Subject: Wooden front door for converted barns

We run a small joinery business and fit out converted barns. Our customers keep asking for a traditional wooden panel door with its own frame, in solid timber with the grain showing. We expect to make 40 a year. This is a premium product, and it should look like one.

The door goes into a masonry opening 900 mm wide and 2,230 mm high, on a concrete step level with the floor inside. The frame sits flush with the inside wall and may be up to 200 mm deep. The leaf opens inwards, hung on the left as seen from outside. Set it back at least 80 mm from the frame's front, with nothing sticking out past that front. With the leaf folded back we need 700 mm clear for furniture. Prams and wheelchairs use the door, so nothing underfoot may rise more than 15 mm.

These doors face driving rain on one side and a heated room on the other. Reckon on the timber's moisture moving by four percentage points over the year. The door must not stick or split, and it must still close tight if the leaf bows by 2 mm. Two of us have to hang it, so keep the leaf under 80 kg.

It should stand 600 N hanging on the lock side of the open leaf, 400 N pulling on the outside handle and 250 N on the inside one. Locked, it should hold against a 2 kN shove at any locking point. Use a DIN 18252 profile cylinder (33 mm high, 17 mm head, 10 mm web, M5 fixing screw), so that keys can be matched, with its ends no more than 3 mm proud.

We have the usual saws, planers, presses, a router and a spray room. Firms nearby do sheet metal, machining, welding, casting, moulding and plating, and the trade wholesalers carry ironmongery, glass and seals.

The designer's answer:

## What the opening, the weather and the users ask

The wall leaves 900 mm, so a frame 884 mm wide has 8 mm a side for packers. Jambs 50 mm wide leave 784 mm between them. The frame is 168 mm deep, and the leaf's outer face lies 100 mm behind its front.

Oak moves about 0.33% across the grain for each point of moisture, so four points move it 1.3%. That decides most of the woodwork.

The hinges' worst case is the open leaf at its 80 kg limit with 600 N hanging on the lock side. The moment about the pins is 785 N × 0.42 m + 600 N × 0.75 m = about 780 N·m. Outer hinges 1.64 m apart turn this into a pull of about 480 N at the top and an equal push at the bottom.

## A leaf that may swell, in a frame that may not

| Choice | Alternative | Why it loses |
|---|---|---|
| Stiles and rails round loose panels | Solid glued slab, 808 × 2,105 × 68 mm | Swells 808 × 1.32% = 10.7 mm against a 4 mm gap; its oak alone weighs 81 kg |
| Panels free in their grooves | Panels glued in | A 638 mm panel moves 8.4 mm and would split itself or the joints |
| Oak | Pine | Lighter, but dents more easily, holds hinge screws less well and lasts less well in rain |
| Three locking points | One bolt at the handle | The top and foot stay a metre from any hold, and a bowed leaf leaves its seal |
| Low ramp and a sweep on the leaf | Rebated sill like the jambs | The same 12 mm overlap and 4 mm gap already stand 16 mm high |

In the chosen leaf only the two 100 mm stiles add to the width: 200 × 1.3% = 2.6 mm. The lock edge leans back 5° in its front part. When swinging, the leaf passes the jamb by 2.7 mm. Cut to size at its driest, it would lose nearly all of that by swelling, and the jambs swell too. So it is cut and hung at mid-range moisture: from there the leaf swells 1.3 mm and the two jambs 0.45 mm together, which leaves about 0.9 mm.

## Sharing 68 mm between lock and tenon

The lock's main case needs a pocket 18 mm wide and 81 mm deep in a 100 mm stile, just where the middle rail joins. The tenon there is thinned to suit a 16 mm mortise and passes in front of the pocket. Across the thickness this gives 15 mm of oak, 16 of mortise, 4 of wall, 18 of pocket and 15 of oak: 68 mm. The other mortises are 22 mm wide, and all the tenons are 60 mm long.

The outside knob is fixed, so the lever's spindle enters from the room side only and leaves this tenon whole.

The middle rail is made up to 225 mm with a 35 mm strip on each edge. Only the 155 mm core is tenoned and glued to the stiles. The strips' tongues sit in elastic sealant and can move.

## Panels that float but stay centred

Each panel is five boards glued edge to edge, 638 × 823 × 39 mm, in grooves 40 mm wide. An 8 mm pin at foot and top holds its middle, so each edge moves only 4.2 mm. The side grooves give 10 mm of room and 15 mm of cover. Expanding tape on the room side follows gaps of 5 to 15 mm.

The grooves' weather side stays open. The ledge under each panel falls 4 mm outwards, and two 6 mm drains lead water down through the rail and out in front of the panel or sweep below.

## Keeping rain and draughts out

A lip gasket runs up both jambs and across the head, folded from 10 to 7 mm. At 12 N/m, its 5 m push back with about 60 N. A two-fin sweep under the leaf wipes the threshold, and a sponge pad at each jamb's foot closes the corner.

The aluminium tread has a ramped front and falls outwards. The oak sill behind it keeps cold metal out of the room; both top out at 10 mm. A drip board throws water off 22 mm in front of the tread.

## Holding the leaf shut

A bought three-point lock throws its bolts 20 mm. The round bolts at top and foot taper from 10 to 4 mm, so they can draw a bowed leaf in by 3 mm.

Each keep can be set 2 mm either way on an anchor plate screwed through the jamb to the wall. If a keep slips, the anchor's own window catches the bolt. The anchor's weakest strip is beside the deadbolt: 9 × 4 mm over 42 mm. With fixed ends and 2 kN at mid-span it sees 2,000 × 42 / 8 / 54 = 194 MPa, just under the 210 MPa yield of 304.

## Swinging clear

Offset hinges put the pin 11.5 mm outside the leaf's edge and 12 mm beyond its inner face, so the leaf folds right out of the opening. Three are rated 200 kg a set. Two extra wall screws near the outer hinges take their pull into the masonry.

The knob's neck is cranked 30 mm away from the jamb, which leaves 50 mm for knuckles.

## Materials and processes for forty doors

No mould or die pays at this number. Cutting from stock with programs and simple jigs does.

| Pieces | Material | Process | What it asks of the shape |
|---|---|---|---|
| Stiles | Oak, three plies | Planed, routed, mortises chiselled square | Main groove runs through; its deeper lengths beside the panels end in round corners |
| Rails, strips | Oak | Planed, routed; long drains drilled | Shoulders open to the cutter; 0.2 mm play for glue |
| Panel boards | Oak | Routed, glued up | Narrow boards, grain upright |
| Jambs, head | Oak | Routed; pilots in a jig | Rebates and seal grooves run through |
| Head board, sill | Oak | Routed | Plain sections |
| Drip board | Oak | Routed, tilted for the screw seats | Flat back to hold by |
| Threshold | Aluminium 6063-T6 | Stock section sawn, drilled, anodised | One section throughout |
| Keeps, anchors | Stainless 304 | Laser cut, countersunk or tapped; main keep bent | Flat sheet, windows clear of the bend |
| Screw domes | Stainless 304 | Turned, polished | Round, with a stem |
| Corner pads, cylinder seal | EPDM sponge | Cut from strip and sheet | One thickness |

All oak is varnished. Screws are stainless, because oak attacks zinc.

Lock, cylinder, hinges, handle set, gaskets, sweep, tape and pins are bought, and the wood is cut to suit them. The 55/35 cylinder suits the 68 mm leaf and two 10 mm handle plates.

## Putting it together without wiping the tape

1. Glue up the panels, and the strips to the middle rail. Stick in the tape.
2. Close the rails onto panels and pins, then press on both stiles sideways. Push in the sweep.
3. Glue and screw on the drip board; fit the lock, then the handles with their screws loose, then the cylinder from the room side, which centres their plates. Tighten the screws and fit the door flaps.
4. Glue the jambs into the head. Add threshold, sill, head board, seals and frame flaps.
5. Bed the frame on the step, put the anchors in their pockets, screw both to the wall, and fit domes and keeps.
6. Hang the leaf, drive in the hinge pins, set the keeps and screw the door stop to the wall.

## Check against the brief

- **Wall opening and frame depth:** met; 884 × 2,215 × 168 mm, where 900 × 2,230 × 200 mm is allowed.
- **Set-back:** met; 100 mm, with at least 80 asked. The knob stands out 70 mm, inside the frame's front.
- **Clear width:** met; with the leaf folded back, 784 mm between the jambs and 774 mm between the screw domes on them, against the 700 mm needed. At 90° the leaf's face still stands 56 mm into the way, and the drip board and knob further.
- **Rise underfoot:** met; 10 mm, under the limit of 15.
- **Leaf mass:** met by estimate. 0.083 m³ × 700 kg/m³ = 58 kg, plus about 8 kg of drip board and hardware, makes 66 kg of the permitted 80; to be weighed.
- **Four points of moisture:** to be tested. The panels have room. Cut to size and hung at mid-range moisture, the leaf keeps about 0.9 mm at the lock edge when leaf and jambs are at their wettest.
- **2 mm bow:** met in geometry, with 3 mm of draw; effort at the key and at the thumb turn to be tested.
- **Rain and draughts:** to be tested.
- **600 N on the open leaf:** to be tested. With the leaf's weight it loads the hinges like a leaf of 780 / (9.81 × 0.42) = 189 kg. That is over half as much again as a 120 kg set is rated for, so the set is rated 200 kg.
- **400 N on the knob:** the neck's arm, with its rounded edges, sees about 400 × 30 / 590 = 20 MPa; plate and screws to be tested.
- **250 N on the lever:** at 120 mm the 8 mm spindle sees about 280 MPa in shear, which hardened steel takes; the lock's stop is to be tested, and so is the collar that holds the lever against a straight pull.
- **2 kN shove:** to be tested. In 3 mm sheet the main keep's own strip beside the deadbolt would see 2,000 × 42 / 8 / 40.5 = 259 MPa, and might bend before the anchor takes over. So the keeps are cut from 4 mm sheet like the anchors, and this strip too sees 194 MPa. Only 7 mm of oak lies between the anchor pockets and the room face.
- **Cylinder:** met; its body is 1 mm proud at both ends, and may be 3. The thumb turn stands 23 mm further into the room.
- **Premium product:** not costed.

Other trade-offs:

- The 4 mm gap round the leaf is wider than the neatest joinery would show.
- Only 4 mm of oak separates the main lock pocket from the stile's groove.
- The lever would meet a flush wall a few degrees before the leaf lies flat. So a bought door stop, 80 mm high and not in the model yet, comes with each door. Screwed to the wall near the floor, 700 mm from the pins, it keeps the lever about 12 mm off.
- A keyhole inside would shut in anyone without the key, so the cylinder has a thumb turn there. It still takes two full turns to draw the bolts, which costs a moment in an escape. That stays open until you tell us whether the door serves an escape route; if it does, it needs a lock whose lever draws the bolts too. The turn won't pass through the inside handle plate, so the cylinder goes in from the room after the plates.
- The 39 mm oak panels pass about 1 / (0.17 + 0.039 / 0.18) = 2.6 W/m²K, far from an insulated door. We still have to ask you what value building control wants for these barns; a lower one means panels with an insulating core.

design.py (build123d, millimetres) builds the pieces and their assembly, and ends with product, the parts list, where each made piece names the folder of its shop programs. Its other words: bodies: what moves as one, the first standing still; joins: how the copies of a body hold; joints: a tree, each at 0 in the pose drawn; after: joints that move first; holds_by: the pair that keeps a setting, or hand, or load; flexible: thin and springy; stops: copies that meet at the end of a range; followers: pushed along until they touch; springs: their two ends; order: each copy with the way it comes from, and how far; show: about six seconds of the product at work; stands: false if it is held, hung or bolted down; mounted: what a wall, door or bench holds; comes_out: pulls right out; pushed: stays until it is moved on; bends: pressed aside as the other moves; yearly: how many are made in a year; spec: the ratings, loads, sizes and flows of such a product; aside: pushed off its place meanwhile. Part 1 of 2:

FILE: design.py
"""Oak frame-and-panel entrance door in its frame. It opens inward (+y); the leaf's outer face is y = 0."""
from math import asin, degrees, radians, sqrt, tan

from build123d import *


LEFT, RIGHT = -1, 1  # hinge side and lock side
BOTTOM, TOP = -1, 1
FIT, SLIDE = 0.2, 0.1  # play of glued joints and let-in hardware; of running metal
PRESS = 0.5  # tapes and lips are drawn as they sit, so far into what they press on

# Leaf
OPEN_W, OPEN_H = 784, 2110
LEAF_T = 68
REBATE, GAP, FOOT = 16, 4, 17  # frame's rebate, gap that lets the leaf swell, its foot above the step
STEP = 18  # depth of the rebate round the leaf's outer face
LEAF_W = OPEN_W + 2 * (REBATE - GAP)
LEAF_H = OPEN_H + REBATE - GAP - FOOT
STILE_W, TOP_RAIL_H, BOTTOM_RAIL_H = 100, 125, 145
MIDDLE_RAIL_H, STRIP_H = 155, 35  # glued up to 225 with a strip on each edge
EASE = 2
BEVEL, BEVEL_Y = 5, 32  # the lock edge leans back in front of the lock, so that a swollen leaf still swings clear
SIGHT_W = LEAF_W - 2 * STILE_W
SIGHT_H = (LEAF_H - TOP_RAIL_H - MIDDLE_RAIL_H - 2 * STRIP_H - BOTTOM_RAIL_H) / 2
STRIP_Z = BOTTOM_RAIL_H + SIGHT_H  # heights on the leaf count from its foot
MIDDLE_RAIL_Z = STRIP_Z + STRIP_H
LEDGE_STRIP_Z = MIDDLE_RAIL_Z + MIDDLE_RAIL_H
TOP_RAIL_Z = LEAF_H - TOP_RAIL_H

# Joints of the leaf; a tenon is (y, z of its middle, thickness, width)
RECESS = 14
GROOVE_W, GROOVE_D = LEAF_T - 2 * RECESS, 15
SIDE_GROOVE_D, GROOVE_R = 25, 6  # the stiles' grooves are deeper along the panels
TENON_L, GLUE_ROOM, BED = 60, 1, 0.5  # tenons are glued; stub tongues have room for a bed of elastic sealant
RAIL_L, STUB_L = SIGHT_W + 2 * TENON_L, SIGHT_W + 2 * (GROOVE_D - BED)
BOTTOM_TENON = (LEAF_T / 2, 78, 22, 90)
TOP_TENON = (LEAF_T / 2, 2033, 22, 66)
MIDDLE_TENON = {LEFT: (LEAF_T / 2, 1062, 22, 110), RIGHT: (23, 1080, 16, 100)}  # passes in front of the lock

# Panels: tongued boards, glued to each other. A pin at foot and top holds the middle, and both edges are free to move
BOARDS = 5
PANEL_PLAY, SIDE_ROOM, END_ROOM = 0.5, 10, 6
TONGUE_T, TONGUE_L = 12, 8
DOWEL_D, DOWEL_SEAT, DOWEL_PLAY = 8, 12, 3  # the lower pin carries the panel; the upper one slides in its rail
PANEL_T, PANEL_W, PANEL_H = GROOVE_W - 2 * PANEL_PLAY, SIGHT_W + 2 * (SIDE_GROOVE_D - SIDE_ROOM), SIGHT_H + 2 * (GROOVE_D - END_ROOM)
SIDE_GROOVE_L = SIGHT_H + 2 * GROOVE_D
BOARD_W, DOWEL_L = PANEL_W / BOARDS, 2 * DOWEL_SEAT + END_ROOM
PANEL_Z = (BOTTOM_RAIL_H + SIGHT_H / 2, TOP_RAIL_Z - SIGHT_H / 2)

# Rain runs off the ledge under each panel. The grooves' weather side is open and drained; foam seals their room side
LEDGE_FALL = 4
DRAIN_D, DRAIN_X, DRAIN_Y, DRAIN_LEAN = 6, 230, 18, 3  # they lean outward, and open under the rail in front of panel and sweep
FOAM_W, FOAM_JOINT = 15, (5, 15)  # the tape goes in compressed and swells; it follows 5 of movement each way at the sides

# Drip board
DRIP_Z, DRIP_L, DRIP_H, DRIP_T, DRIP_R, DRIP_EDGE, DRIP_BEVEL = 4, 774, 98, 36, 185, 4, 10
DRIP_GROOVE, DRIP_GROOVE_Y = 4, -26
DOME_X, DOME_Z, DOME_D, DOME_H, DOME_RIM = 262, 56, 19, 5, 0.8
PLUG_D, PLUG_L, PLUG_BORE = 13, 4, 6  # the dome's stem and its seat

# Frame
JAMB_W, REVEAL, ARRIS = 50, 100, 8
FRAME_W = OPEN_W + 2 * JAMB_W
HEAD_H, BRIDLE_T = 70, 36
FASCIA_H, FASCIA_T, FASCIA_R = 105, 20, 6
FASCIA_SCREWS, FASCIA_PITCH, FASCIA_SCREW_Z = 4, 247, 36
WALL_SCREW_Y, WALL_SCREW_Z = -50, (215, 1125, 1845)
REBATE_SCREW_Y, REBATE_SCREW_Z = 44, (120, 1940)  # two more wall screws take the pull of the outer hinges

# Seals: a lip in the frame's rebate, and a sweep with two fins under the leaf. Both stand SEAL_H high when free, and fold into SEAL_GAP
SEAL_H, SEAL_GAP, SEAL_W, SEAL_T, SEAL_TAIL = 10, 7, 12, 1.2, 2
SWEEP_W, FIN_T, FIN_PITCH = 26, 1, 22
KERF_W, KERF_D, BARB, BARB_L = 4, 6, 0.5, 2.5  # groove for a seal's barbed foot
BUTT = 1  # a gasket presses so far into what it butts on
STOP = STEP - SEAL_GAP  # y of the face that carries the gasket
CORNER_W, CORNER_H = 12, 9  # a pad at each jamb's foot closes the loop between gasket and sweep
SWEEP_Y, SWEEP_L = STEP + SWEEP_W / 2, OPEN_W + 2 * (REBATE - CORNER_W + PRESS)

# Threshold: an aluminium tread that falls outward, and behind it an oak sill, so that no metal reaches the room
SILL_T, SILL_Y = FOOT - SEAL_GAP, 32
RAMP_Y, RAMP_L, RAMP_H, TOE = -10, 20, 9, 4  # the toe is cut off the ramp's thin end
TREAD = [(RAMP_Y, 0), (RAMP_Y + RAMP_L, RAMP_H), (SILL_Y, SILL_T)]
FOOT_SCREW_Y = (22, 50)
JAMB_GASKET_L, CROSS_GASKET_L = OPEN_H + BUTT - RAMP_H, OPEN_W + 2 * REBATE

# Offset two-knuckle hinges with loose pins: the door's flap stands on the frame's, on a bronze washer
HINGE_Z = (230, 1050, 1870)
FLAP_H, FLAP_W, FLAP_T, FLAP_R, FLAP_SINK = 80, 55, 3, 8, 2
KNUCKLE_D, PIN_D, WASHER_T = 22, 14, 2
FLAP_HOLES = [(-43, -29), (-27, -12), (-27, 12), (-43, 29)]  # from the knuckle's middle
FLAP_RISE = (FLAP_H + WASHER_T) / 2
DOOR_FLAP_Z, FRAME_FLAP_Z = [z + FLAP_RISE for z in HINGE_Z], [FOOT + z - FLAP_RISE for z in HINGE_Z]
PIN_X, PIN_Y = -(LEAF_W + KNUCKLE_D + 1) / 2, LEAF_T + KNUCKLE_D / 2 + 1  # the knuckle stands over the jamb
SWING = 175  # until the leaf meets the door stop on the room's wall; both stay undrawn

# Three-point lock: backset 65, 8 mm spindle 70 above the cylinder; heights count from its middle
LOCK_Z, BACKSET, CENTRES, SPINDLE_Z = 1050, 65, 70, 30
CYLINDER_Z, STILE_AXIS = SPINDLE_Z - CENTRES, STILE_W - BACKSET
LOCK_Y, SQUARE = 44, 8
FACE_L, FACE_W, FACE_T, CHANNEL_L, CHANNEL_D = 1700, 20, 3, 1660, 13  # faceplate and the channel behind it
CASE_T, CASES = 16, [(3, 154, 80), (-730, 110, 48), (730, 110, 48)]  # z, height, depth
POCKET_W, POCKET_END = CASE_T + 2, 6
FACE_SCREW_Z = [way * z for z in (125, 390, 640, 815) for way in (-1, 1)]
BOLT_T, BOLT_L, BOLT_PIN_X, BOLT_PIN_D, BOLT_Z, BOLT_H, THROW = 10, 35, -30, 5, -3, 34, 20
TAPER_L, TIP_D = 8, 4  # the round bolts' tips draw a bowed leaf in by 3
LATCH_Z, LATCH_H, LATCH_BACK, LATCH_PIN_X, LATCH_STROKE, LATCH_RAMP = 58, 28, -20, -16, 12, 50
STEM_D, SPRING_D, SPRING_L = 5, 8, 30  # the latch spring is 45 long when free
FOLLOWER_D, ARM_L, NOSE_D, LEVER_TURN = 20, 17.5, 6, 40
BAR_Y, BAR_X, BAR_DROP, BAR_LIFT, DWELL = (5.2, 6.7), (-3.2, -12), 20, 9.5, 2  # drive bar
TOOTH_T, TOOTH_PITCH, KEY_BACK, KEY_TURN, SLOT_PLAY = 1.8, 10.1, 118, 720, 0.4
BRAKE_Z, BRAKE_L, BRAKE_T, BRAKE_RISE = 200, 24, 0.5, 3  # leaf spring that keeps the bar where it is set

# Profile cylinder 55/35 to DIN 18252
EURO_D, EURO_WEB, EURO_H, EURO_DROP = 17, 10, 33, 19
EURO_OUT, EURO_IN, CORE_D, CAM_R, CAM_W, CAM_T = 55, 35, 13, 14, 10, 4
KEY_W, KEY_T, KEY_L, BOW_D = 7, 2.4, 28, 26  # the key works from outdoors
TURN_W, TURN_T, TURN_L, TURN_R, TURN_GAP = 26, 10, 22, 2, 1  # thumb turn on the room side, for escape without a key
EURO_MIDDLE = CYLINDER_Z + (EURO_D - EURO_H) / 2
EURO_SLOT, EURO_SLOT_Z = (EURO_H + 4, EURO_D + 3), LOCK_Z + EURO_MIDDLE  # its way through the stile
PAD_L, PAD_W, PAD_T, PAD_SEAT, PAD_GRIP = 50, 32, 3, 2, 0.5  # a foam pad behind the outside plate seals that way

# Keeps: each is set on two slots, on an anchor plate that is screwed through the jamb to the wall
KEEP_W, KEEP_T, KEEP_R, KEEP_POCKET, KEEP_SET = 30, 4, 6, 20, 2
ANCHOR_W, ANCHOR_T = KEEP_W + 2 * KEEP_SET, 4
MAIN_KEEP_Z = 26  # above the lock's middle
MAIN_KEEP, BOLT_KEEP = (220, 144, 192), (100, 44, 76)  # length, pitch of the setting screws, pitch of the wall screws
WINDOW_W = BOLT_T + 2  # a window is (offset toward the room, height on the keep, width, length, corner radius)
HOLDING = (BOLT_T - WINDOW_W) / 2 + FIT  # latch and round bolts bear on their windows' room side
MAIN_WINDOWS = [(HOLDING, LATCH_Z - MAIN_KEEP_Z, WINDOW_W, LATCH_H + 8, 1), (0, BOLT_Z - MAIN_KEEP_Z, WINDOW_W, BOLT_H + 8, 1)]
BOLT_WINDOWS = [(HOLDING, 0, WINDOW_W, BOLT_T + 12, BOLT_T / 2)]
LIP_H, LIP_L, LIP_R, LIP_ANGLE, LIP_CORNER = 44, 15, 4, 35, 4  # leads the latch in
LIP_ROOT = LEAF_T - LOCK_Y + KEEP_SET

# Knob and lever set
PLATE_L, PLATE_W, PLATE_T, PLATE_R = 230, 42, 10, 4
PLATE_SCREWS, BOSS_D, BOSS_H = 195, 12, 10
BOSS_SEAT, PLATE_SCREW_HOLE = (BOSS_D + 2, BOSS_H + 1), 7  # wide in the stile, so that the plates centre on the cylinder
KNOB_D, KNOB_H, KNOB_CROWN, KNOB_R, KNOB_OFFSET = 66, 28, 4, 8, 30
NECK_D, NECK_H, ARM_T, NECK_R = 26, 32, 12, 3
LEVER_L, LEVER_H, GRIP_T, HUB_D, GRIP_R = 120, 52, 16, 24, 6
SPIGOT_D, SPIGOT_L, COLLAR_D, COLLAR_HOLE = 16, 14, 22, 28  # the collar keeps the lever in its plate
SOCKET_L, SPINDLE_L = 12, 40  # the spindle is shut in between lever and stile

# Screws: diameter
HINGE_SCREW, LOCK_SCREW, LONG_SCREW, FASCIA_SCREW, WALL_SCREW = (4.5, 30), (4, 40), (5, 50), (6, 60), (6, 120)
KEEP_SCREW, PLATE_SCREW, EURO_SCREW = (4, 10), (5, 80), (5, 70)
HEAD_RATIO, M5_PITCH, THREAD_L = 2.24, 0.8, 15  # ISO 10642 heads

CUT = Mode.SUBTRACT
UP = (Align.CENTER, Align.CENTER, Align.MIN)
DOWN = (Align.CENTER, Align.CENTER, Align.MAX)


def facing(point, normal):
    """A place whose z axis points along the normal."""
    return Plane(point, z_dir=normal).location


def block(x, y, z, mode=Mode.ADD):
    """A box between two x, two y and two z."""
    with Locations(tuple((a + b) / 2 for a, b in (x, y, z))):
        Box(*(abs(b - a) for a, b in (x, y, z)), mode=mode)


def about(middle, size):
    return middle - size / 2, middle + size / 2


def rounded(x, y, z, width, height, radius=None, mode=CUT):
    """An upright pocket or plate between two x; without a radius its ends are half round."""
    with BuildSketch(Plane.YZ.offset(x[0])) as outline:
        with Locations((y, z)):
            if radius:
                RectangleRounded(width, height, radius)
            else:
                SlotOverall(height, width, rotation=90)
    extrude(outline.sketch, x[1] - x[0], mode=mode)


def pilot_d(screw):
    return round(0.7 * screw[0], 1)


def clear_d(screw):
    return screw[0] + 0.5


def pilots(heads, screw):
    """Pilot holes for wood screws whose heads lie at these places."""
    with Locations(*heads):
        Cylinder(pilot_d(screw) / 2, screw[1], align=DOWN, mode=CUT)


def screw_holes(heads, screw, depth, ratio=2):
    """Clearance holes for countersunk heads, ratio x d across, that lie flush at these places."""
    d, head_d = clear_d(screw), ratio * screw[0]
    with Locations(*heads):
        Cylinder(d / 2, depth, align=DOWN, mode=CUT)
        Cone(d / 2, head_d / 2, (head_d - d) / 2, align=DOWN, mode=CUT)


def under(domes):
    return [dome * Pos(0, 0, -PLUG_BORE) for dome in domes]


def capped_holes(domes, screw, depth):
    """Holes for screws whose heads are sunk under domes."""
    with Locations(*domes):
        Cylinder(PLUG_D / 2, PLUG_BORE, align=DOWN, mode=CUT)
    screw_holes(under(domes), screw, depth)


def euro_profile(play=0):
    """The cylinder's outline about its key's axis."""
    web = EURO_H - EURO_D / 2 - EURO_WEB / 2
    with BuildSketch(mode=Mode.PRIVATE) as outline:
        Circle(EURO_D / 2 + play)
        with Locations((0, -web / 2)):
            SlotCenterToCenter(web, EURO_WEB + 2 * play, rotation=90)
    return outline.sketch


# Where the screws' heads lie, on the piece that they go into or through
DOME_TILT = degrees(asin(DOME_Z / DRIP_R))
DOMES = [Pos(side * DOME_X, DRIP_R - DRIP_T) * Rot(90 - DOME_TILT, 0, 0) * Pos(0, 0, DRIP_R) for side in (LEFT, RIGHT)]
DRIP_HEADS = under(DOMES)
RAIL_DRIP_HEADS = [Pos(0, 0, DRIP_Z) * head for head in DRIP_HEADS]
STILE_HINGE_HEADS = [facing((FLAP_SINK - FLAP_T - STILE_W, PIN_Y + y, z + dz), (-1, 0, 0)) for z in DOOR_FLAP_Z for y, dz in FLAP_HOLES]
JAMB_HINGE_HEADS = [facing((FLAP_T - FLAP_SINK - REBATE, PIN_Y + y, z + dz), (1, 0, 0)) for z in FRAME_FLAP_Z for y, dz in FLAP_HOLES]
FACE_HEADS = [facing((STILE_W, LOCK_Y, LOCK_Z + z), (1, 0, 0)) for z in FACE_SCREW_Z]
EURO_HEAD = facing((STILE_W, LOCK_Y, LOCK_Z + CYLINDER_Z - EURO_DROP), (1, 0, 0))
KEEPS = [(FOOT + LOCK_Z + MAIN_KEEP_Z, *MAIN_KEEP), *((FOOT + LOCK_Z + z, *BOLT_KEEP) for z, _, _ in CASES[1:])]
KEEP_HEADS = [facing((REBATE, LOCK_Y, at), (-1, 0, 0)) for z, _, pitch, _ in KEEPS for at in about(z, pitch)]
ANCHOR_HEADS = [facing((REBATE + KEEP_T, LOCK_Y, at), (-1, 0, 0)) for z, _, _, pitch in KEEPS for at in about(z, pitch)]
FASCIA_HEADS = [facing((at.position.X, -REVEAL, FASCIA_SCREW_Z), (0, -1, 0)) for at in GridLocations(FASCIA_PITCH, 0, FASCIA_SCREWS, 1)]
WALL_DOMES = {side: [facing((0, WALL_SCREW_Y, z), (-side, 0, 0)) for z in WALL_SCREW_Z] for side in (LEFT, RIGHT)}
REBATE_HEADS = [facing((-REBATE, REBATE_SCREW_Y, z), (1, 0, 0)) for z in REBATE_SCREW_Z]
FOOT_HEADS = {side: [facing((side * (REBATE + JAMB_W) / 2, y, 0), (0, 0, -1)) for y in FOOT_SCREW_Y] for side in (LEFT, RIGHT)}
TREAD_HEADS, SILL_HEADS = ([Pos(side * OPEN_W / 2, 0) * FOOT_HEADS[side][k] for side in (LEFT, RIGHT)] for k in (0, 1))
PLATE_HEADS = [Pos(0, y, PLATE_T) for y in about(0, PLATE_SCREWS)]
DOWEL_MOUTHS = [facing((0, 0, end * PANEL_H / 2), (0, 0, end)) for end in (BOTTOM, TOP)]
LOWER_DRAINS, UPPER_DRAINS = ([Pos(side * DRAIN_X, DRAIN_Y, z - SIDE_GROOVE_L / 2) * Rot(-DRAIN_LEAN, 0, 0) for side in (LEFT, RIGHT)] for z in PANEL_Z)


# The leaf's woodwork
def sweep_kerf():
    block(about(0, LEAF_W), about(SWEEP_Y, KERF_W), (0, KERF_D), CUT)


def drains(mouths, foot):
    with Locations(*(Pos(0, 0, -foot) * mouth for mouth in mouths)):
        Cylinder(DRAIN_D / 2, 2 * (MIDDLE_RAIL_H + 2 * STRIP_H), mode=CUT)


def stile(side):
    """The origin is the foot of the outer face's inner edge. The blank's three plies are drawn as one"""
    edge = side * STILE_W
    with BuildPart() as part:
        block((0, edge), (0, LEAF_T), (0, LEAF_H))
        block((edge - side * REBATE, edge), (0, STEP), (0, LEAF_H), CUT)
        if side == RIGHT:
            split(bisect_by=Plane((edge, BEVEL_Y, 0), z_dir=(-1, tan(radians(BEVEL)), 0)))
        outer, step, *_, room = part.edges().filter_by(Axis.Z).group_by(Axis.Y)
        fillet([*outer, step.sort_by(Axis((0, 0, 0), (side, 0, 0)))[-1], *room], EASE)
        block((0, edge), (0, STEP), (LEAF_H - REBATE, LEAF_H), CUT)
        block((0, side * GROOVE_D), about(LEAF_T / 2, GROOVE_W), (0, LEAF_H), CUT)
        for z in PANEL_Z:
            rounded((0, side * SIDE_GROOVE_D), LEAF_T / 2, z, GROOVE_W, SIDE_GROOVE_L, GROOVE_R)
        for y, z, thick, wide in (BOTTOM_TENON, MIDDLE_TENON[side], TOP_TENON):
            block((0, side * (TENON_L + GLUE_ROOM)), about(y, thick), about(z, wide), CUT)
        sweep_kerf()
    return part.part


def make_hinge_stile():
    with BuildPart() as part:
        add(stile(LEFT))
        for z in DOOR_FLAP_Z:
            rounded((-STILE_W, FLAP_SINK - STILE_W), PIN_Y, z, 2 * FLAP_W + FIT, FLAP_H + FIT, FLAP_R)
        pilots(STILE_HINGE_HEADS, HINGE_SCREW)
    return part.part


def make_lock_stile():
    with BuildPart() as part:
        add(stile(RIGHT))
        rounded((STILE_W, STILE_W - FACE_T), LOCK_Y, LOCK_Z, FACE_W + FIT, FACE_L + FIT)
        # The screws draw the lock's channel down on the floor of its groove; the cases stand clear
        rounded((STILE_W, STILE_W - CHANNEL_D), LOCK_Y, LOCK_Z, POCKET_W, CHANNEL_L + 2 * POCKET_END)
        for z, height, depth in CASES:
            rounded((STILE_W, STILE_W - depth - 1), LOCK_Y, LOCK_Z + z, POCKET_W, height + 2 * POCKET_END)
        pilots(FACE_HEADS, LOCK_SCREW)
        with BuildSketch(Plane.XZ):
            with Locations((STILE_AXIS, EURO_SLOT_Z)):
                SlotOverall(*EURO_SLOT, rotation=90)
        extrude(amount=-LEAF_T, mode=CUT)
        with Locations(*(facing((STILE_AXIS, 0, z), (0, -1, 0)) for z in about(LOCK_Z, PLATE_SCREWS))):
            CounterBoreHole(PLATE_SCREW_HOLE / 2, BOSS_SEAT[0] / 2, BOSS_SEAT[1], LEAF_T)
        with Locations(facing((STILE_AXIS, LEAF_T, LOCK_Z + SPINDLE_Z), (0, 1, 0))):
            Hole(COLLAR_HOLE / 2, LEAF_T - LOCK_Y)
    return part.part


def rail_section(height, grooved):
    """The corners (y, z) of a rail's blank. One that is grooved on top has a ledge that falls outward."""
    ledge = [(RECESS, height), (0, height - LEDGE_FALL)] if grooved == TOP else [(0, height)]
    return [(0, 0), (LEAF_T, 0), (LEAF_T, height), *ledge]


def dowel_depth(grooved):
    return GROOVE_D + DOWEL_SEAT + DOWEL_PLAY * (grooved == BOTTOM)

def rail(foot, height, grooved, tenons):
    """The origin is the middle of the outer face's lower edge. Stub tongues fill the stiles' grooves."""
    with BuildPart() as part:
        with BuildSketch(Plane.YZ) as section:
            Polygon(*rail_section(height, grooved), align=None)
            if grooved:
                fillet([v for v in section.vertices() if v.X in (0, LEAF_T) and (v.Y > 0) == (grooved == TOP)], EASE)
        extrude(amount=SIGHT_W / 2, both=True)
        block(about(0, STUB_L), about(LEAF_T / 2, GROOVE_W - 2 * BED), (0, height))
        for side, (y, z, thick, wide) in tenons.items():
            block((0, side * RAIL_L / 2), about(y, thick - FIT), about(z - foot, wide - FIT))
        if grooved:
            edge = height * (grooved == TOP)
            block(about(0, RAIL_L), about(LEAF_T / 2, GROOVE_W), about(edge, 2 * GROOVE_D), CUT)
            with Locations(facing((0, LEAF_T / 2, edge), (0, 0, grooved))):
                Hole((DOWEL_D + FIT) / 2, dowel_depth(grooved))
    return part.part


def make_top_rail():
    with BuildPart() as part:
        add(rail(TOP_RAIL_Z, TOP_RAIL_H, BOTTOM, {LEFT: TOP_TENON, RIGHT: TOP_TENON}))
        block(about(0, RAIL_L), (0, STEP), (TOP_RAIL_H - REBATE, TOP_RAIL_H), CUT)
    return part.part


def lock_rail(foot, height, grooved, tenons):
    with BuildPart() as part:
        add(rail(foot, height, grooved, tenons))
        drains(UPPER_DRAINS, foot)
    return part.part

def make_middle_rail():
    return lock_rail(MIDDLE_RAIL_Z, MIDDLE_RAIL_H, None, MIDDLE_TENON)


def make_rail_strip():
    """Glued under the middle rail; it takes the panel's groove, and is free to move in the stiles."""
    return lock_rail(STRIP_Z, STRIP_H, BOTTOM, {})


def make_ledge_strip():
    """The same on top of the middle rail."""
    return lock_rail(LEDGE_STRIP_Z, STRIP_H, TOP, {})


def make_bottom_rail():
    with BuildPart() as part:
        add(rail(0, BOTTOM_RAIL_H, TOP, {LEFT: BOTTOM_TENON, RIGHT: BOTTOM_TENON}))
        sweep_kerf()
        drains(LOWER_DRAINS, 0)
        pilots(RAIL_DRIP_HEADS, LONG_SCREW)
    return part.part


def make_panel_board(tongue=True, groove=True):
    with BuildPart() as part:
        Box(BOARD_W, PANEL_T, PANEL_H)
        if tongue:
            block((0, BOARD_W / 2 + TONGUE_L), about(0, TONGUE_T - FIT), about(0, PANEL_H))
        if groove:
            block(about(-BOARD_W / 2, 2 * (TONGUE_L + GLUE_ROOM)), about(0, TONGUE_T), about(0, PANEL_H), CUT)
    return part.part


def make_left_panel_board():
    return make_panel_board(groove=False)


def make_right_panel_board():
    return make_panel_board(tongue=False)


def make_middle_panel_board():
    with BuildPart() as part:
        add(make_panel_board())
        with Locations(*DOWEL_MOUTHS):
            Hole((DOWEL_D + FIT) / 2, DOWEL_SEAT)
    return part.part


def foam(room, length):
    """Self-adhesive tape along the room side of a groove; the origin is the middle of the groove's floor."""
    with BuildPart() as part:
        block((0, room + PRESS), (GROOVE_W / 2 - FOAM_W, GROOVE_W / 2), about(0, length))
    return part.part


def make_side_foam():
    return foam(SIDE_ROOM, SIDE_GROOVE_L)


def make_end_foam():
    return foam(END_ROOM, PANEL_W)


def drip_section():
    with BuildSketch(Plane.YZ, mode=Mode.PRIVATE) as section:
        Rectangle(DRIP_T + 1, DRIP_H, align=(Align.MAX, Align.MIN))
        with Locations((DRIP_R - DRIP_T, 0)):
            Circle(DRIP_R, mode=Mode.INTERSECT)
        fillet(section.vertices().sort_by(Axis.X)[:2], DRIP_EDGE)
    return section.sketch


def make_drip_board():
    slant = tan(radians(DRIP_BEVEL))
    with BuildPart() as part:
        extrude(drip_section(), DRIP_L / 2, both=True)
        for side in (LEFT, RIGHT):
            split(bisect_by=Plane((side * DRIP_L / 2, 0, 0), z_dir=(side, -slant, slant)), keep=Keep.BOTTOM)
        block(about(0, DRIP_L), about(DRIP_GROOVE_Y, DRIP_GROOVE), (0, DRIP_GROOVE), CUT)
        capped_holes(DOMES, LONG_SCREW, DRIP_T)
    return part.part


def dome_section():
    stem, rim = (PLUG_D - SLIDE) / 2, (DOME_D / 2, DOME_RIM)
    with BuildSketch(mode=Mode.PRIVATE) as section:
        with BuildLine():
            Polyline((0, DOME_H), (0, -PLUG_L), (stem, -PLUG_L), (stem, 0), (DOME_D / 2, 0), rim)
            TangentArc((0, DOME_H), rim, tangent=(1, 0))
        make_face()
    return section.sketch


def make_dome():
    """Covers a screw of the drip board or of the reveal."""
    with BuildPart() as part:
        revolve((Plane.XZ * dome_section()).face(), Axis.Z)
    return part.part


# The frame
def jamb(side):
    """The origin is on the floor, on the reveal, level with the leaf's outer face."""
    across, top = (0, side * JAMB_W), OPEN_H + HEAD_H
    with BuildPart() as part:
        block(across, (-REVEAL, LEAF_T), (0, top))
        fillet(part.edges().filter_by(Axis.Z).group_by(Axis.Y)[0], ARRIS)
        block((0, side * REBATE), (STOP, LEAF_T), (0, top), CUT)
        fillet(part.edges().filter_by(Axis.Z).group_by(Axis.Y)[-1].sort_by_distance((0, 0, 0))[0], EASE)
        block(about(side * SEAL_W / 2, KERF_W), (STOP - KERF_D, STOP), (0, top), CUT)
        # Bridle tenon with a long and a short shoulder, and the notch for the threshold
        block(across, (-REVEAL, STOP - BRIDLE_T + FIT), (OPEN_H, top), CUT)
        block(across, (STOP, LEAF_T), (OPEN_H + REBATE, top), CUT)
        block((0, side * REBATE), (-REVEAL, STOP), (OPEN_H, top), CUT)
        with BuildSketch(Plane.YZ):
            Polygon(*TREAD, (LEAF_T, SILL_T), (LEAF_T, 0), align=None)
        extrude(amount=JAMB_W, both=True, mode=CUT)
        capped_holes(WALL_DOMES[side], WALL_SCREW, JAMB_W)
        pilots(FOOT_HEADS[side], LONG_SCREW)
    return part.part


def make_hinge_jamb():
    with BuildPart() as part:
        add(jamb(LEFT))
        for z in FRAME_FLAP_Z:
            rounded((-REBATE, -REBATE - FLAP_SINK), PIN_Y, z, 2 * FLAP_W + FIT, FLAP_H + FIT, FLAP_R)
        pilots(JAMB_HINGE_HEADS, HINGE_SCREW)
        screw_holes(REBATE_HEADS, WALL_SCREW, JAMB_W)
    return part.part


def make_lock_jamb():
    with BuildPart() as part:
        add(jamb(RIGHT))
        for z, length, pitch, _ in KEEPS:
            rounded((REBATE, REBATE + KEEP_T + ANCHOR_T), LOCK_Y, z, ANCHOR_W + FIT, length + FIT, KEEP_R)
            rounded((REBATE, REBATE + KEEP_POCKET), LOCK_Y, z, POCKET_W, pitch + 2 * POCKET_END, KEEP_R)
        block((REBATE, REBATE + KEEP_T + FIT), (LOCK_Y, LEAF_T), about(FOOT + LOCK_Z + LATCH_Z, LIP_H + FIT), CUT)
        with Locations(*ANCHOR_HEADS):
            Hole(clear_d(WALL_SCREW) / 2)
    return part.part


def make_head():
    with BuildPart() as part:
        block(about(0, FRAME_W), (FASCIA_T - REVEAL, LEAF_T), (0, HEAD_H))
        block(about(0, FRAME_W), (STOP, LEAF_T), (0, REBATE), CUT)
        block(about(0, FRAME_W), (STOP - KERF_D, STOP), about(SEAL_W / 2, KERF_W), CUT)
        for side in (LEFT, RIGHT):
            block((side * (OPEN_W / 2 + REBATE), side * FRAME_W / 2), (STOP - BRIDLE_T, STOP), (0, HEAD_H), CUT)
        pilots(FASCIA_HEADS, FASCIA_SCREW)
    return part.part


def make_head_board():
    with BuildPart() as part:
        block(about(0, FRAME_W), (0, FASCIA_T), (0, FASCIA_H))
        fillet(part.edges().filter_by(Axis.X).group_by(Axis.Y)[0].sort_by(Axis.Z)[0], FASCIA_R)
        screw_holes([Pos(0, REVEAL) * head for head in FASCIA_HEADS], FASCIA_SCREW, FASCIA_T)
    return part.part


def tread_section():
    """The corners (y, z) of a stock ramp section."""
    return [(RAMP_Y + TOE, 0), (SILL_Y, 0), TREAD[2], TREAD[1], (RAMP_Y + TOE, RAMP_H * TOE / RAMP_L)]


def make_threshold():
    with BuildPart() as part:
        with BuildSketch(Plane.YZ):
            Polygon(*tread_section(), align=None)
        extrude(amount=FRAME_W / 2, both=True)
        screw_holes(TREAD_HEADS, LONG_SCREW, SILL_T)
    return part.part


def make_sill():
    with BuildPart() as part:
        block(about(0, FRAME_W), (SILL_Y, LEAF_T), (0, SILL_T))
        fillet(part.edges().filter_by(Axis.X).group_by(Axis.Z)[-1].sort_by(Axis.Y)[-1], EASE)
        screw_holes(SILL_HEADS, LONG_SCREW, SILL_T)
    return part.part


def seal(width, roots, thick, tail, length):
    """A back with lips that fold toward +x, on a foot whose two barbs grip its groove."""
    with BuildPart() as part:
        with BuildSketch():
            for x in roots:
                with BuildLine():
                    fold = JernArc((x, SEAL_T), (0, 1), SEAL_GAP + PRESS - SEAL_T - thick / 2, -90)
                    if tail:
                        PolarLine(fold @ 1, tail, 0)
                trace(line_width=thick)
            Rectangle(width, SEAL_T, align=(Align.CENTER, Align.MIN))
            with Locations((0, 0), (0, -BARB_L)):
                Polygon(*((way * (KERF_W / 2 + out), y) for way, out, y in [(1, BARB, 0), (-1, BARB, 0), (-1, -BARB, -BARB_L), (1, -BARB, -BARB_L)]), align=None)
        extrude(amount=length / 2, both=True)
    return part.part


def gasket(length):
    """The lip folds away from the reveal, the way that the hinge stile wipes it."""
    return seal(SEAL_W, [(SEAL_T - SEAL_W) / 2], SEAL_T, SEAL_TAIL, length)


def make_jamb_gasket():
    return gasket(JAMB_GASKET_L)


def make_cross_gasket():
    return gasket(CROSS_GASKET_L)


def make_sweep():
    """The front fin wipes the tread, the other the sill."""
    return seal(SWEEP_W, about(0, FIN_PITCH), FIN_T, 0, SWEEP_L)


def make_corner_pad():
    """Self-adhesive, drawn at its free height; the leaf's foot slides over it."""
    with BuildPart() as part:
        Box(CORNER_W, SWEEP_W, CORNER_H, align=UP)
    return part.part


# Keeps and their anchor plates: the show face is z = 0, y is up, and x points into the room
def pair(pitch):
    return [facing((0, y, 0), (0, 0, -1)) for y in about(0, pitch)]


def widened(windows):
    """An anchor plate's windows clear the bolts at every setting, and catch them if the keep is forced."""
    return [(x, y, width + 2 * KEEP_SET, length, radius) for x, y, width, length, radius in windows]


def pierced(width, length, thick, windows):
    with BuildPart() as part:
        with BuildSketch():
            RectangleRounded(width, length, KEEP_R)
            for x, y, *size in windows:
                with Locations((x, y)):
                    RectangleRounded(*size, mode=CUT)
        extrude(amount=thick)
    return part.part


def keep(sizes, windows):
    length, pitch, _ = sizes
    with BuildPart() as part:
        add(pierced(KEEP_W, length, KEEP_T, windows))
        with BuildSketch():
            with GridLocations(0, pitch, 1, 2):
                SlotCenterToCenter(2 * KEEP_SET, clear_d(KEEP_SCREW))
        extrude(amount=KEEP_T, mode=CUT)
        first, *_, last = part.faces().sort_by(Axis.Z)[0].inner_wires().sort_by(Axis.Y)
        chamfer(first.edges() + last.edges(), (HEAD_RATIO * KEEP_SCREW[0] - clear_d(KEEP_SCREW)) / 2)
    return part.part


def anchor(sizes, windows):
    length, pitch, wall_pitch = sizes
    with BuildPart() as part:
        add(pierced(ANCHOR_W, length, ANCHOR_T, widened(windows)))
        screw_holes(pair(wall_pitch), WALL_SCREW, ANCHOR_T)
        with Locations(*pair(pitch)):
            Hole(KEEP_SCREW[0] / 2)
    return part.part


def make_bolt_keep():
    return keep(BOLT_KEEP, BOLT_WINDOWS)


def make_main_keep():
    with BuildPart() as part:
        add(keep(MAIN_KEEP, MAIN_WINDOWS))
        with BuildSketch(Plane.XZ.offset(MAIN_KEEP_Z - LATCH_Z)):
            with BuildLine():
                flat = Line((KEEP_W / 2, KEEP_T / 2), (LIP_ROOT, KEEP_T / 2))
                bend = JernArc(flat @ 1, flat % 1, LIP_R + KEEP_T / 2, LIP_ANGLE)
                PolarLine(bend @ 1, LIP_L, LIP_ANGLE)
            trace(line_width=KEEP_T)
        extrude(amount=LIP_H / 2, both=True)
        fillet(part.faces().sort_by(Axis.X)[-1].edges().sort_by(SortBy.LENGTH)[:2], LIP_CORNER)
    return part.part


def make_bolt_anchor():
    return anchor(BOLT_KEEP, BOLT_WINDOWS)


def make_main_anchor():
    return anchor(MAIN_KEEP, MAIN_WINDOWS)


# Bought knob and lever set: z points away from the door, y is up. Its steel underplate and the lever's bush stay undrawn
def plate():
    with BuildPart() as part:
        with BuildSketch():
            SlotOverall(PLATE_L, PLATE_W, rotation=90)
        extrude(amount=PLATE_T)
        fillet(part.edges().group_by(Axis.Z)[-1], PLATE_R)
        extrude(Pos(0, CYLINDER_Z) * euro_profile(FIT), PLATE_T, mode=CUT)
    return part.part


def make_outside_plate():
    with BuildPart() as part:
        add(plate())
        with Locations(*(Pos(0, y, -BOSS_H) for y in about(0, PLATE_SCREWS))):
            Cylinder(BOSS_D / 2, BOSS_H, align=UP)
            Cylinder(PLATE_SCREW[0] / 2, THREAD_L, align=UP, mode=CUT)
        with BuildSketch():
            with Locations((0, EURO_MIDDLE)):
                SlotOverall(PAD_L + 1, PAD_W + 1, rotation=90)
        extrude(amount=PAD_SEAT, mode=CUT)
    return part.part


def make_cylinder_seal():
    """Self-adhesive, drawn at its free thickness; it grips the cylinder and presses on the stile."""
    with BuildPart() as part:
        with BuildSketch():
            with Locations((0, EURO_MIDDLE)):
                SlotOverall(PAD_L, PAD_W, rotation=90)
            add(Pos(0, CYLINDER_Z) * euro_profile(-PAD_GRIP), mode=CUT)
        extrude(amount=PAD_T)
    return part.part


def make_inside_plate():
    with BuildPart() as part:
        add(plate())
        with Locations((0, SPINDLE_Z)):
            Hole((SPIGOT_D + SLIDE) / 2)
        screw_holes(PLATE_HEADS, PLATE_SCREW, PLATE_T, HEAD_RATIO)
    return part.part


def crank(d, height, reach, thick, radius):
    """A round post with an arm at its top, rounded on both sides for the fingers."""
    with BuildPart() as part:
        with BuildSketch(Plane.XY.offset(height)):
            SlotCenterPoint((reach / 2, 0), (0, 0), d)
        extrude(amount=-thick)
        fillet(part.edges().filter_by(Plane.XY), radius)
        Cylinder(d / 2, height - thick + radius, align=UP)
    return part.part


def make_knob_neck():
    """Cranked, so that the knuckles clear the jamb."""
    return crank(NECK_D, NECK_H, -KNOB_OFFSET, ARM_T, NECK_R)


def make_knob():
    with BuildPart() as part:
        with BuildSketch(Plane.XZ) as section:
            with BuildLine():
                Polyline((0, KNOB_H), (0, 0), (KNOB_D / 2, 0), (KNOB_D / 2, KNOB_H - KNOB_CROWN))
                TangentArc((0, KNOB_H), (KNOB_D / 2, KNOB_H - KNOB_CROWN), tangent=(1, 0))
            make_face()
            fillet(section.vertices().group_by(Axis.X)[-1], KNOB_R)
        revolve(axis=Axis.Z)
    return part.part


def make_lever():
    with BuildPart() as part:
        add(crank(HUB_D, LEVER_H, LEVER_L, GRIP_T, GRIP_R))
        Cylinder(SPIGOT_D / 2, SPIGOT_L, align=DOWN)
        with Locations((0, 0, -SPIGOT_L)):
            Cylinder(COLLAR_D / 2, SPIGOT_L - PLATE_T - 2 * FIT, align=UP)
            Box(SQUARE + SLIDE, SQUARE + SLIDE, SOCKET_L, align=UP, mode=CUT)
    return part.part


def make_spindle():
    with BuildPart() as part:
        Box(SQUARE, SQUARE, SPINDLE_L, align=DOWN)
    return part.part


# Bought hinges: z is the pin's axis
def flap(side):
    """The pin is tight in the frame's flap (LEFT) and runs in the door's (RIGHT)."""
    face = side * (GAP / 2 + FLAP_SINK - FLAP_T) - (LEAF_W + GAP) / 2 - PIN_X
    with BuildPart() as part:
        rounded((face, face + side * FLAP_T), 0, 0, 2 * FLAP_W, FLAP_H, FLAP_R, Mode.ADD)
        split(bisect_by=Plane.XZ)
        block((0, face), (0, -FLAP_T), about(0, FLAP_H))
        Cylinder(KNUCKLE_D / 2, FLAP_H)
        Hole((PIN_D + (SLIDE if side == RIGHT else -0.04)) / 2)
        screw_holes([facing((face, y, z), (-side, 0, 0)) for y, z in FLAP_HOLES], HINGE_SCREW, FLAP_T)
    return part.part


def make_hinge_washer():
    with BuildPart() as part:
        Cylinder(KNUCKLE_D / 2, WASHER_T)
        Hole((PIN_D + SLIDE) / 2)
    return part.part


def make_hinge_pin():
    with BuildPart() as part:
        Cylinder(PIN_D / 2, 2 * FLAP_H + WASHER_T + 2 * FIT)
        with Locations(part.faces().sort_by(Axis.Z)[-1]):
            Cylinder(KNUCKLE_D / 2, FLAP_T, align=UP)
    return part.part


# Bought lock: the origin is the middle of the faceplate. Its gears, tumbler, cover, rivets and the spring that lifts the lever stay undrawn
BOLT_HEIGHTS = [BOLT_Z, *(z for z, _, _ in CASES[1:])]

NOSE = Vector(0, ARM_L).rotate(Axis.Z, -LEVER_TURN / 2)
GUIDE_X, TAIL_X, TAIL_T = LATCH_BACK - SPRING_L - 2, NOSE.X - NOSE_D / 2 - BACKSET, 3

def make_lock_case():
    inside, room = BAR_Y[1] + SLIDE, BOLT_T + SLIDE
    with BuildPart() as part:
        rounded((0, -FACE_T), 0, 0, FACE_W, FACE_L, mode=Mode.ADD)
        for z, height, depth in [(0, CHANNEL_L, CHANNEL_D), *CASES]:
            block((0, -depth), about(0, CASE_T), about(z, height))
        for z, height, depth in [(0, CHANNEL_L, CHANNEL_D), *CASES]:
            block((-FACE_T, 0.8 - depth), (room / 2 - 1, inside), about(z, height - 2), CUT)
        z, height, depth = CASES[0]
        block((GUIDE_X, 0.8 - depth), (-inside, inside), about(z, height - 2), CUT)
        block((-BOLT_L, 0.8 - depth), (-inside, inside), (z + 1 - height / 2, SPINDLE_Z), CUT)
        block((0, LATCH_BACK - SPRING_L), about(0, room), about(LATCH_Z, LATCH_H + SLIDE), CUT)
        block((0, -BACKSET), about(0, room), about(BOLT_Z, BOLT_H + SLIDE), CUT)
        block(BAR_X, (BAR_Y[0] - BRAKE_RISE, inside), about(BRAKE_Z, BRAKE_L + 1), CUT)
        # Stops at both ends of the lever's stroke
        block((GUIDE_X, TAIL_X + NOSE_D), about(0, SPRING_D), about(SPINDLE_Z + NOSE.Y, NOSE_D))
        block((TAIL_X - TAIL_T - LATCH_STROKE - SLIDE / 2, -depth), about(0, SPRING_D), about(LATCH_Z, SPRING_D))
        with Locations(facing((0, 0, LATCH_Z), (1, 0, 0))):
            Hole((STEM_D + SLIDE) / 2, BACKSET)
        with Locations(*(facing((0, 0, z), (1, 0, 0)) for z in BOLT_HEIGHTS[1:])):
            Hole(room / 2, BOLT_L)
        with Locations(facing((-BACKSET, 0, SPINDLE_Z), (0, 1, 0))):
            Hole((FOLLOWER_D + SLIDE) / 2)
        extrude(Plane.XZ * Pos(-BACKSET, CYLINDER_Z) * euro_profile(SLIDE), CASE_T, both=True, mode=CUT)
        screw_holes([facing((0, 0, z), (1, 0, 0)) for z in FACE_SCREW_Z], LOCK_SCREW, CHANNEL_D)
        screw_holes([facing((0, 0, CYLINDER_Z - EURO_DROP), (1, 0, 0))], EURO_SCREW, BACKSET, HEAD_RATIO)
    return part.part


def make_drive_bar():
    """The cam steps it down one tooth a turn; its slots throw the bolts, and their straight ends block them.
    Turned back, the cam lifts it, and its ramp draws the latch."""
    teeth_x = sqrt(CAM_R ** 2 - (BAR_DROP - TOOTH_PITCH - TOOTH_T / 2 - SLIDE) ** 2) - BACKSET
    ramp = Vector(LATCH_PIN_X, LATCH_Z) + Vector(BOLT_PIN_D / 2 + SLIDE, 0).rotate(Axis.Z, -LATCH_RAMP)
    corners = [(x, ramp.Y + (x - ramp.X) / tan(radians(LATCH_RAMP))) for x in (BAR_X[1], teeth_x)]
    foot = CYLINDER_Z - TOOTH_PITCH - TOOTH_T
    with BuildPart() as part:
        with BuildSketch(Plane.XZ.offset(-BAR_Y[0])):
            Polygon(*corners, (teeth_x, foot), (BAR_X[1], foot), align=None)
        extrude(amount=BAR_Y[0] - BAR_Y[1])
        block(BAR_X, BAR_Y, BOLT_HEIGHTS[1:])
        for z in BOLT_HEIGHTS[1:]:
            block((BAR_X[0], -BOLT_L), BAR_Y, (z - BAR_LIFT - BOLT_PIN_D, z + BAR_DROP + BOLT_PIN_D))
        track = [Vector(0, -BAR_LIFT), Vector(0, 0), Vector(THROW + SLOT_PLAY / 2, BAR_DROP - DWELL), Vector(THROW + SLOT_PLAY / 2, BAR_DROP)]
        with BuildSketch(Plane.XZ):
            with Locations(*((BOLT_PIN_X, z) for z in BOLT_HEIGHTS)):
                for a, b in zip(track, track[1:]):
                    SlotCenterPoint((a + b) / 2, b, BOLT_PIN_D + SLOT_PLAY)
        extrude(amount=-BAR_Y[1], mode=CUT)
        for k in range(-1, 3):
            block((teeth_x, teeth_x + 6), (clear_d(EURO_SCREW) / 2, BAR_Y[1]), about(CYLINDER_Z + k * TOOTH_PITCH, TOOTH_T))
    return part.part


def drive_pin(x):
    with Locations(facing((x, 0, 0), (0, 1, 0))):
        Cylinder(BOLT_PIN_D / 2, BAR_Y[1], align=UP)


def make_latch():
    """Its bevel faces the weather, its flat face holds the door, and the follower's nose pushes its tail."""
    half = BOLT_T / 2
    with BuildPart() as part:
        with BuildSketch():
            Polygon((LATCH_BACK, -half), (2, -half), (LATCH_STROKE, half - 1), (LATCH_STROKE, half), (LATCH_BACK, half), align=None)
        extrude(amount=LATCH_H / 2, both=True)
        with Locations(facing((LATCH_BACK, 0, 0), (-1, 0, 0))):
            Cylinder(STEM_D / 2, LATCH_BACK - GUIDE_X, align=UP)
        block((GUIDE_X, TAIL_X - TAIL_T), about(0, SPRING_D), about(0, SPRING_D))
        block((TAIL_X, TAIL_X - TAIL_T), about(0, SPRING_D), (SPINDLE_Z + NOSE.Y - 1 - LATCH_Z, 0))
        drive_pin(LATCH_PIN_X)
    return part.part


def make_latch_spring():
    with BuildPart() as part:
        Cylinder(SPRING_D / 2, SPRING_L, align=UP)
        Hole(SPRING_D / 2 - 0.8)
    return part.part


def make_bar_spring():
    """A bowed leaf, drawn 0.3 into the bar."""
    with BuildPart() as part:
        with BuildSketch(Plane.YZ):
            with BuildLine():
                ThreePointArc((BRAKE_T / 2, -BRAKE_L / 2), (BRAKE_RISE + 0.3 - BRAKE_T / 2, 0), (BRAKE_T / 2, BRAKE_L / 2))
            trace(line_width=BRAKE_T)
        extrude(amount=(BAR_X[0] - BAR_X[1] - FIT) / 2, both=True)
    return part.part


def make_deadbolt():
    with BuildPart() as part:
        block((0, -BOLT_L), about(0, BOLT_T), about(0, BOLT_H))
        chamfer(part.edges().group_by(Axis.X)[-1], 1)
        drive_pin(BOLT_PIN_X)
    return part.part


def make_round_bolt():
    with BuildPart() as part:
        with BuildSketch():
            Polygon((0, 0), (0, TIP_D / 2), (-TAPER_L, BOLT_T / 2), (-BOLT_L, BOLT_T / 2), (-BOLT_L, 0), align=None)
        revolve(axis=Axis.X)
        drive_pin(BOLT_PIN_X)
    return part.part


def make_follower():
    with BuildPart() as part:
        with BuildSketch():
            SlotCenterPoint(NOSE / 2, NOSE, NOSE_D - 2)
            with Locations(NOSE):
                Circle(NOSE_D / 2)
        extrude(amount=SPRING_D / 2, both=True)
        Cylinder(FOLLOWER_D / 2, CASE_T)
        Cylinder(FOLLOWER_D / 2 + 0.5, 2 * BAR_Y[1])
        Box(SQUARE + SLIDE, SQUARE + SLIDE, CASE_T, mode=CUT)
    return part.part


# Bought cylinder: the origin is the middle of the cam, z points outdoors. Its pins stay undrawn
def make_cylinder_body():
    with BuildPart() as part:
        extrude(Pos(0, 0, -EURO_IN) * euro_profile(), EURO_IN + EURO_OUT)
        Hole((CORE_D + SLIDE) / 2)
        Cylinder(CAM_R + 1, CAM_W + FIT, mode=CUT)
        with Locations(facing((0, -EURO_DROP, 0), (1, 0, 0))):
            Hole(EURO_SCREW[0] / 2)
    return part.part


def make_cylinder_plug():
    with BuildPart() as part:
        with BuildSketch():
            Rectangle(CAM_T, CAM_R + 1, align=(Align.CENTER, Align.MAX))
            Circle(CAM_R, mode=Mode.INTERSECT)
            Circle(EURO_D / 2)
        extrude(amount=CAM_W / 2, both=True)
        with Locations((0, 0, -EURO_IN - TURN_GAP)):
            Cylinder(CORE_D / 2, TURN_GAP + EURO_IN + EURO_OUT, align=UP)
        with BuildSketch(Plane.XY.offset(-EURO_IN - TURN_GAP)):
            SlotOverall(TURN_W, TURN_T, rotation=90)
        extrude(amount=-TURN_L)
        fillet(part.edges().group_by(Axis.Z)[0], TURN_R)
        with Locations((0, 0, EURO_OUT)):
            Box(KEY_W + SLIDE, KEY_T + SLIDE, 2 * KEY_L, mode=CUT)
    return part.part


def make_key():
    with BuildPart() as part:
        with BuildSketch(Plane.XZ):
            with Locations((0, -BOW_D / 2 - 4)):
                Circle(BOW_D / 2)
            with Locations((0, KEY_L)):
                Rectangle(KEY_W, KEY_L + 6, align=(Align.CENTER, Align.MAX))
            with Locations((0, -BOW_D + 2)):
                Circle(2.5, mode=CUT)
        extrude(amount=KEY_T / 2, both=True)
    return part.part


# Standard parts
def wood_screw(d, length):
    with BuildPart() as part:
        with BuildSketch(Plane.XZ):
            Polygon((0, 0), (0, -length), (d / 2, 1.2 * d - length), (d / 2, -d / 2), (d, 0), align=None)
        revolve(axis=Axis.Z)
        Box(d, d / 5, d * 0.6, mode=CUT)
        Box(d / 5, d, d * 0.6, mode=CUT)
    return part.part


def socket_screw(d, length):
    with BuildPart() as part:
        Cylinder(d / 2, length, align=DOWN)
        Cone(d / 2, HEAD_RATIO * d / 2, (HEAD_RATIO - 1) * d / 2, align=DOWN)
        with BuildSketch():
            RegularPolygon((d + 1) / 4, 6, major_radius=False)
        extrude(amount=-0.4 * d, mode=CUT)
    return part.part


def make_panel_pin():
    with BuildPart() as part:
        Cylinder(DOWEL_D / 2, DOWEL_L, align=UP)
        chamfer(part.edges().filter_by(GeomType.CIRCLE), DOWEL_D / 10)
    return part.part


# Places in the door
AXIS_X = LEAF_W / 2 - BACKSET
LEAF = Pos(0, 0, FOOT)
STILE = {side: LEAF * Pos(side * SIGHT_W / 2, 0) for side in (LEFT, RIGHT)}
JAMB = {side: Pos(side * OPEN_W / 2, 0) for side in (LEFT, RIGHT)}
HEAD = Pos(0, 0, OPEN_H)
DRIP = LEAF * Pos(0, 0, DRIP_Z)
PANELS = [LEAF * Pos(0, LEAF_T / 2, z) for z in PANEL_Z]
HINGES = [LEAF * Pos(PIN_X, PIN_Y, z) for z in HINGE_Z]
LOCK = LEAF * Pos(LEAF_W / 2, LOCK_Y, LOCK_Z)
LATCH = LOCK * Pos(0, 0, LATCH_Z)
SPRING = LATCH * facing((LATCH_BACK, 0, 0), (-1, 0, 0))
BOLT_PLACES = [LOCK * Pos(0, 0, z) for z in BOLT_HEIGHTS]
FOLLOWER, CYLINDER = (LOCK * Pos(-BACKSET, 0, z) * Rot(90, 0, 0) for z in (SPINDLE_Z, CYLINDER_Z))
OUTSIDE = LEAF * Pos(AXIS_X, 0, LOCK_Z) * Rot(90, 0, 0)
INSIDE = LEAF * Pos(AXIS_X, LEAF_T, LOCK_Z) * Rot(90, 180, 0)
NECK = OUTSIDE * Pos(0, SPINDLE_Z, PLATE_T)
LEVER = INSIDE * Pos(0, SPINDLE_Z, PLATE_T + FIT)
KEEP_PLACES = [JAMB[RIGHT] * Plane.YZ.location * Pos(LOCK_Y, z, REBATE) for z, *_ in KEEPS]

if __name__ == "__main__":
    left_board, board, middle_board, right_board = make_left_panel_board(), make_panel_board(), make_middle_panel_board(), make_right_panel_board()
    side_foam, end_foam, panel_pin, jamb_gasket, corner_pad = make_side_foam(), make_end_foam(), make_panel_pin(), make_jamb_gasket(), make_corner_pad()
    frame_flap, door_flap, washer, pin = flap(LEFT), flap(RIGHT), make_hinge_washer(), make_hinge_pin()
    dome, bolt_keep, bolt_anchor, round_bolt = make_dome(), make_bolt_keep(), make_bolt_anchor(), make_round_bolt()
    hinge_screw, lock_screw, long_screw = wood_screw(*HINGE_SCREW), wood_screw(*LOCK_SCREW), wood_screw(*LONG_SCREW)
    fascia_screw, wall_screw = wood_screw(*FASCIA_SCREW), wood_screw(*WALL_SCREW)
    keep_screw, plate_screw = socket_screw(*KEEP_SCREW), socket_screw(*PLATE_SCREW)
    assembly = Compound(children=[
        JAMB[LEFT] * make_hinge_jamb(),  # Hinge jamb-1
        JAMB[RIGHT] * make_lock_jamb(),  # Lock jamb-1
        HEAD * make_head(),  # Head-1
        HEAD * Pos(0, -REVEAL) * make_head_board(),  # Head board-1
        *[HEAD * head * fascia_screw for head in FASCIA_HEADS],  # Head board screw
        *[JAMB[side] * head * wall_screw for side in (LEFT, RIGHT) for head in under(WALL_DOMES[side])],  # Wall screw
        *[JAMB[LEFT] * head * wall_screw for head in REBATE_HEADS],  # Wall screw
        *[JAMB[RIGHT] * head * wall_screw for head in ANCHOR_HEADS],  # Wall screw
        Location() * make_threshold(),  # Threshold-1
        Location() * make_sill(),  # Sill-1
        *[head * long_screw for head in TREAD_HEADS + SILL_HEADS],  # Threshold screw
        *[JAMB[side] * Pos(side * SEAL_W / 2, STOP, RAMP_H + JAMB_GASKET_L / 2) * Rot(0, 90 - 90 * side, 0) * jamb_gasket for side in (LEFT, RIGHT)],  # Jamb gasket
        HEAD * Pos(0, STOP, SEAL_W / 2) * Rot(0, -90, 0) * make_cross_gasket(),  # Cross gasket-1
        *[JAMB[side] * Pos(side * (REBATE - CORNER_W / 2), SWEEP_Y, RAMP_H) * corner_pad for side in (LEFT, RIGHT)],  # Corner pad
        KEEP_PLACES[0] * Pos(0, 0, KEEP_T) * make_main_anchor(),  # Main anchor-1
        *[place * Pos(0, 0, KEEP_T) * bolt_anchor for place in KEEP_PLACES[1:]],  # Bolt anchor
        KEEP_PLACES[0] * make_main_keep(),  # Main keep-1
        *[place * bolt_keep for place in KEEP_PLACES[1:]],  # Bolt keep
        *[JAMB[RIGHT] * head * keep_screw for head in KEEP_HEADS],  # Keep screw
        *[place * Pos(0, 0, -FLAP_RISE) * frame_flap for place in HINGES],  # Frame flap
        *[JAMB[LEFT] * head * hinge_screw for head in JAMB_HINGE_HEADS],  # Hinge screw
        *[place * pin for place in HINGES],  # Hinge pin
        *[place * washer for place in HINGES],  # Hinge washer
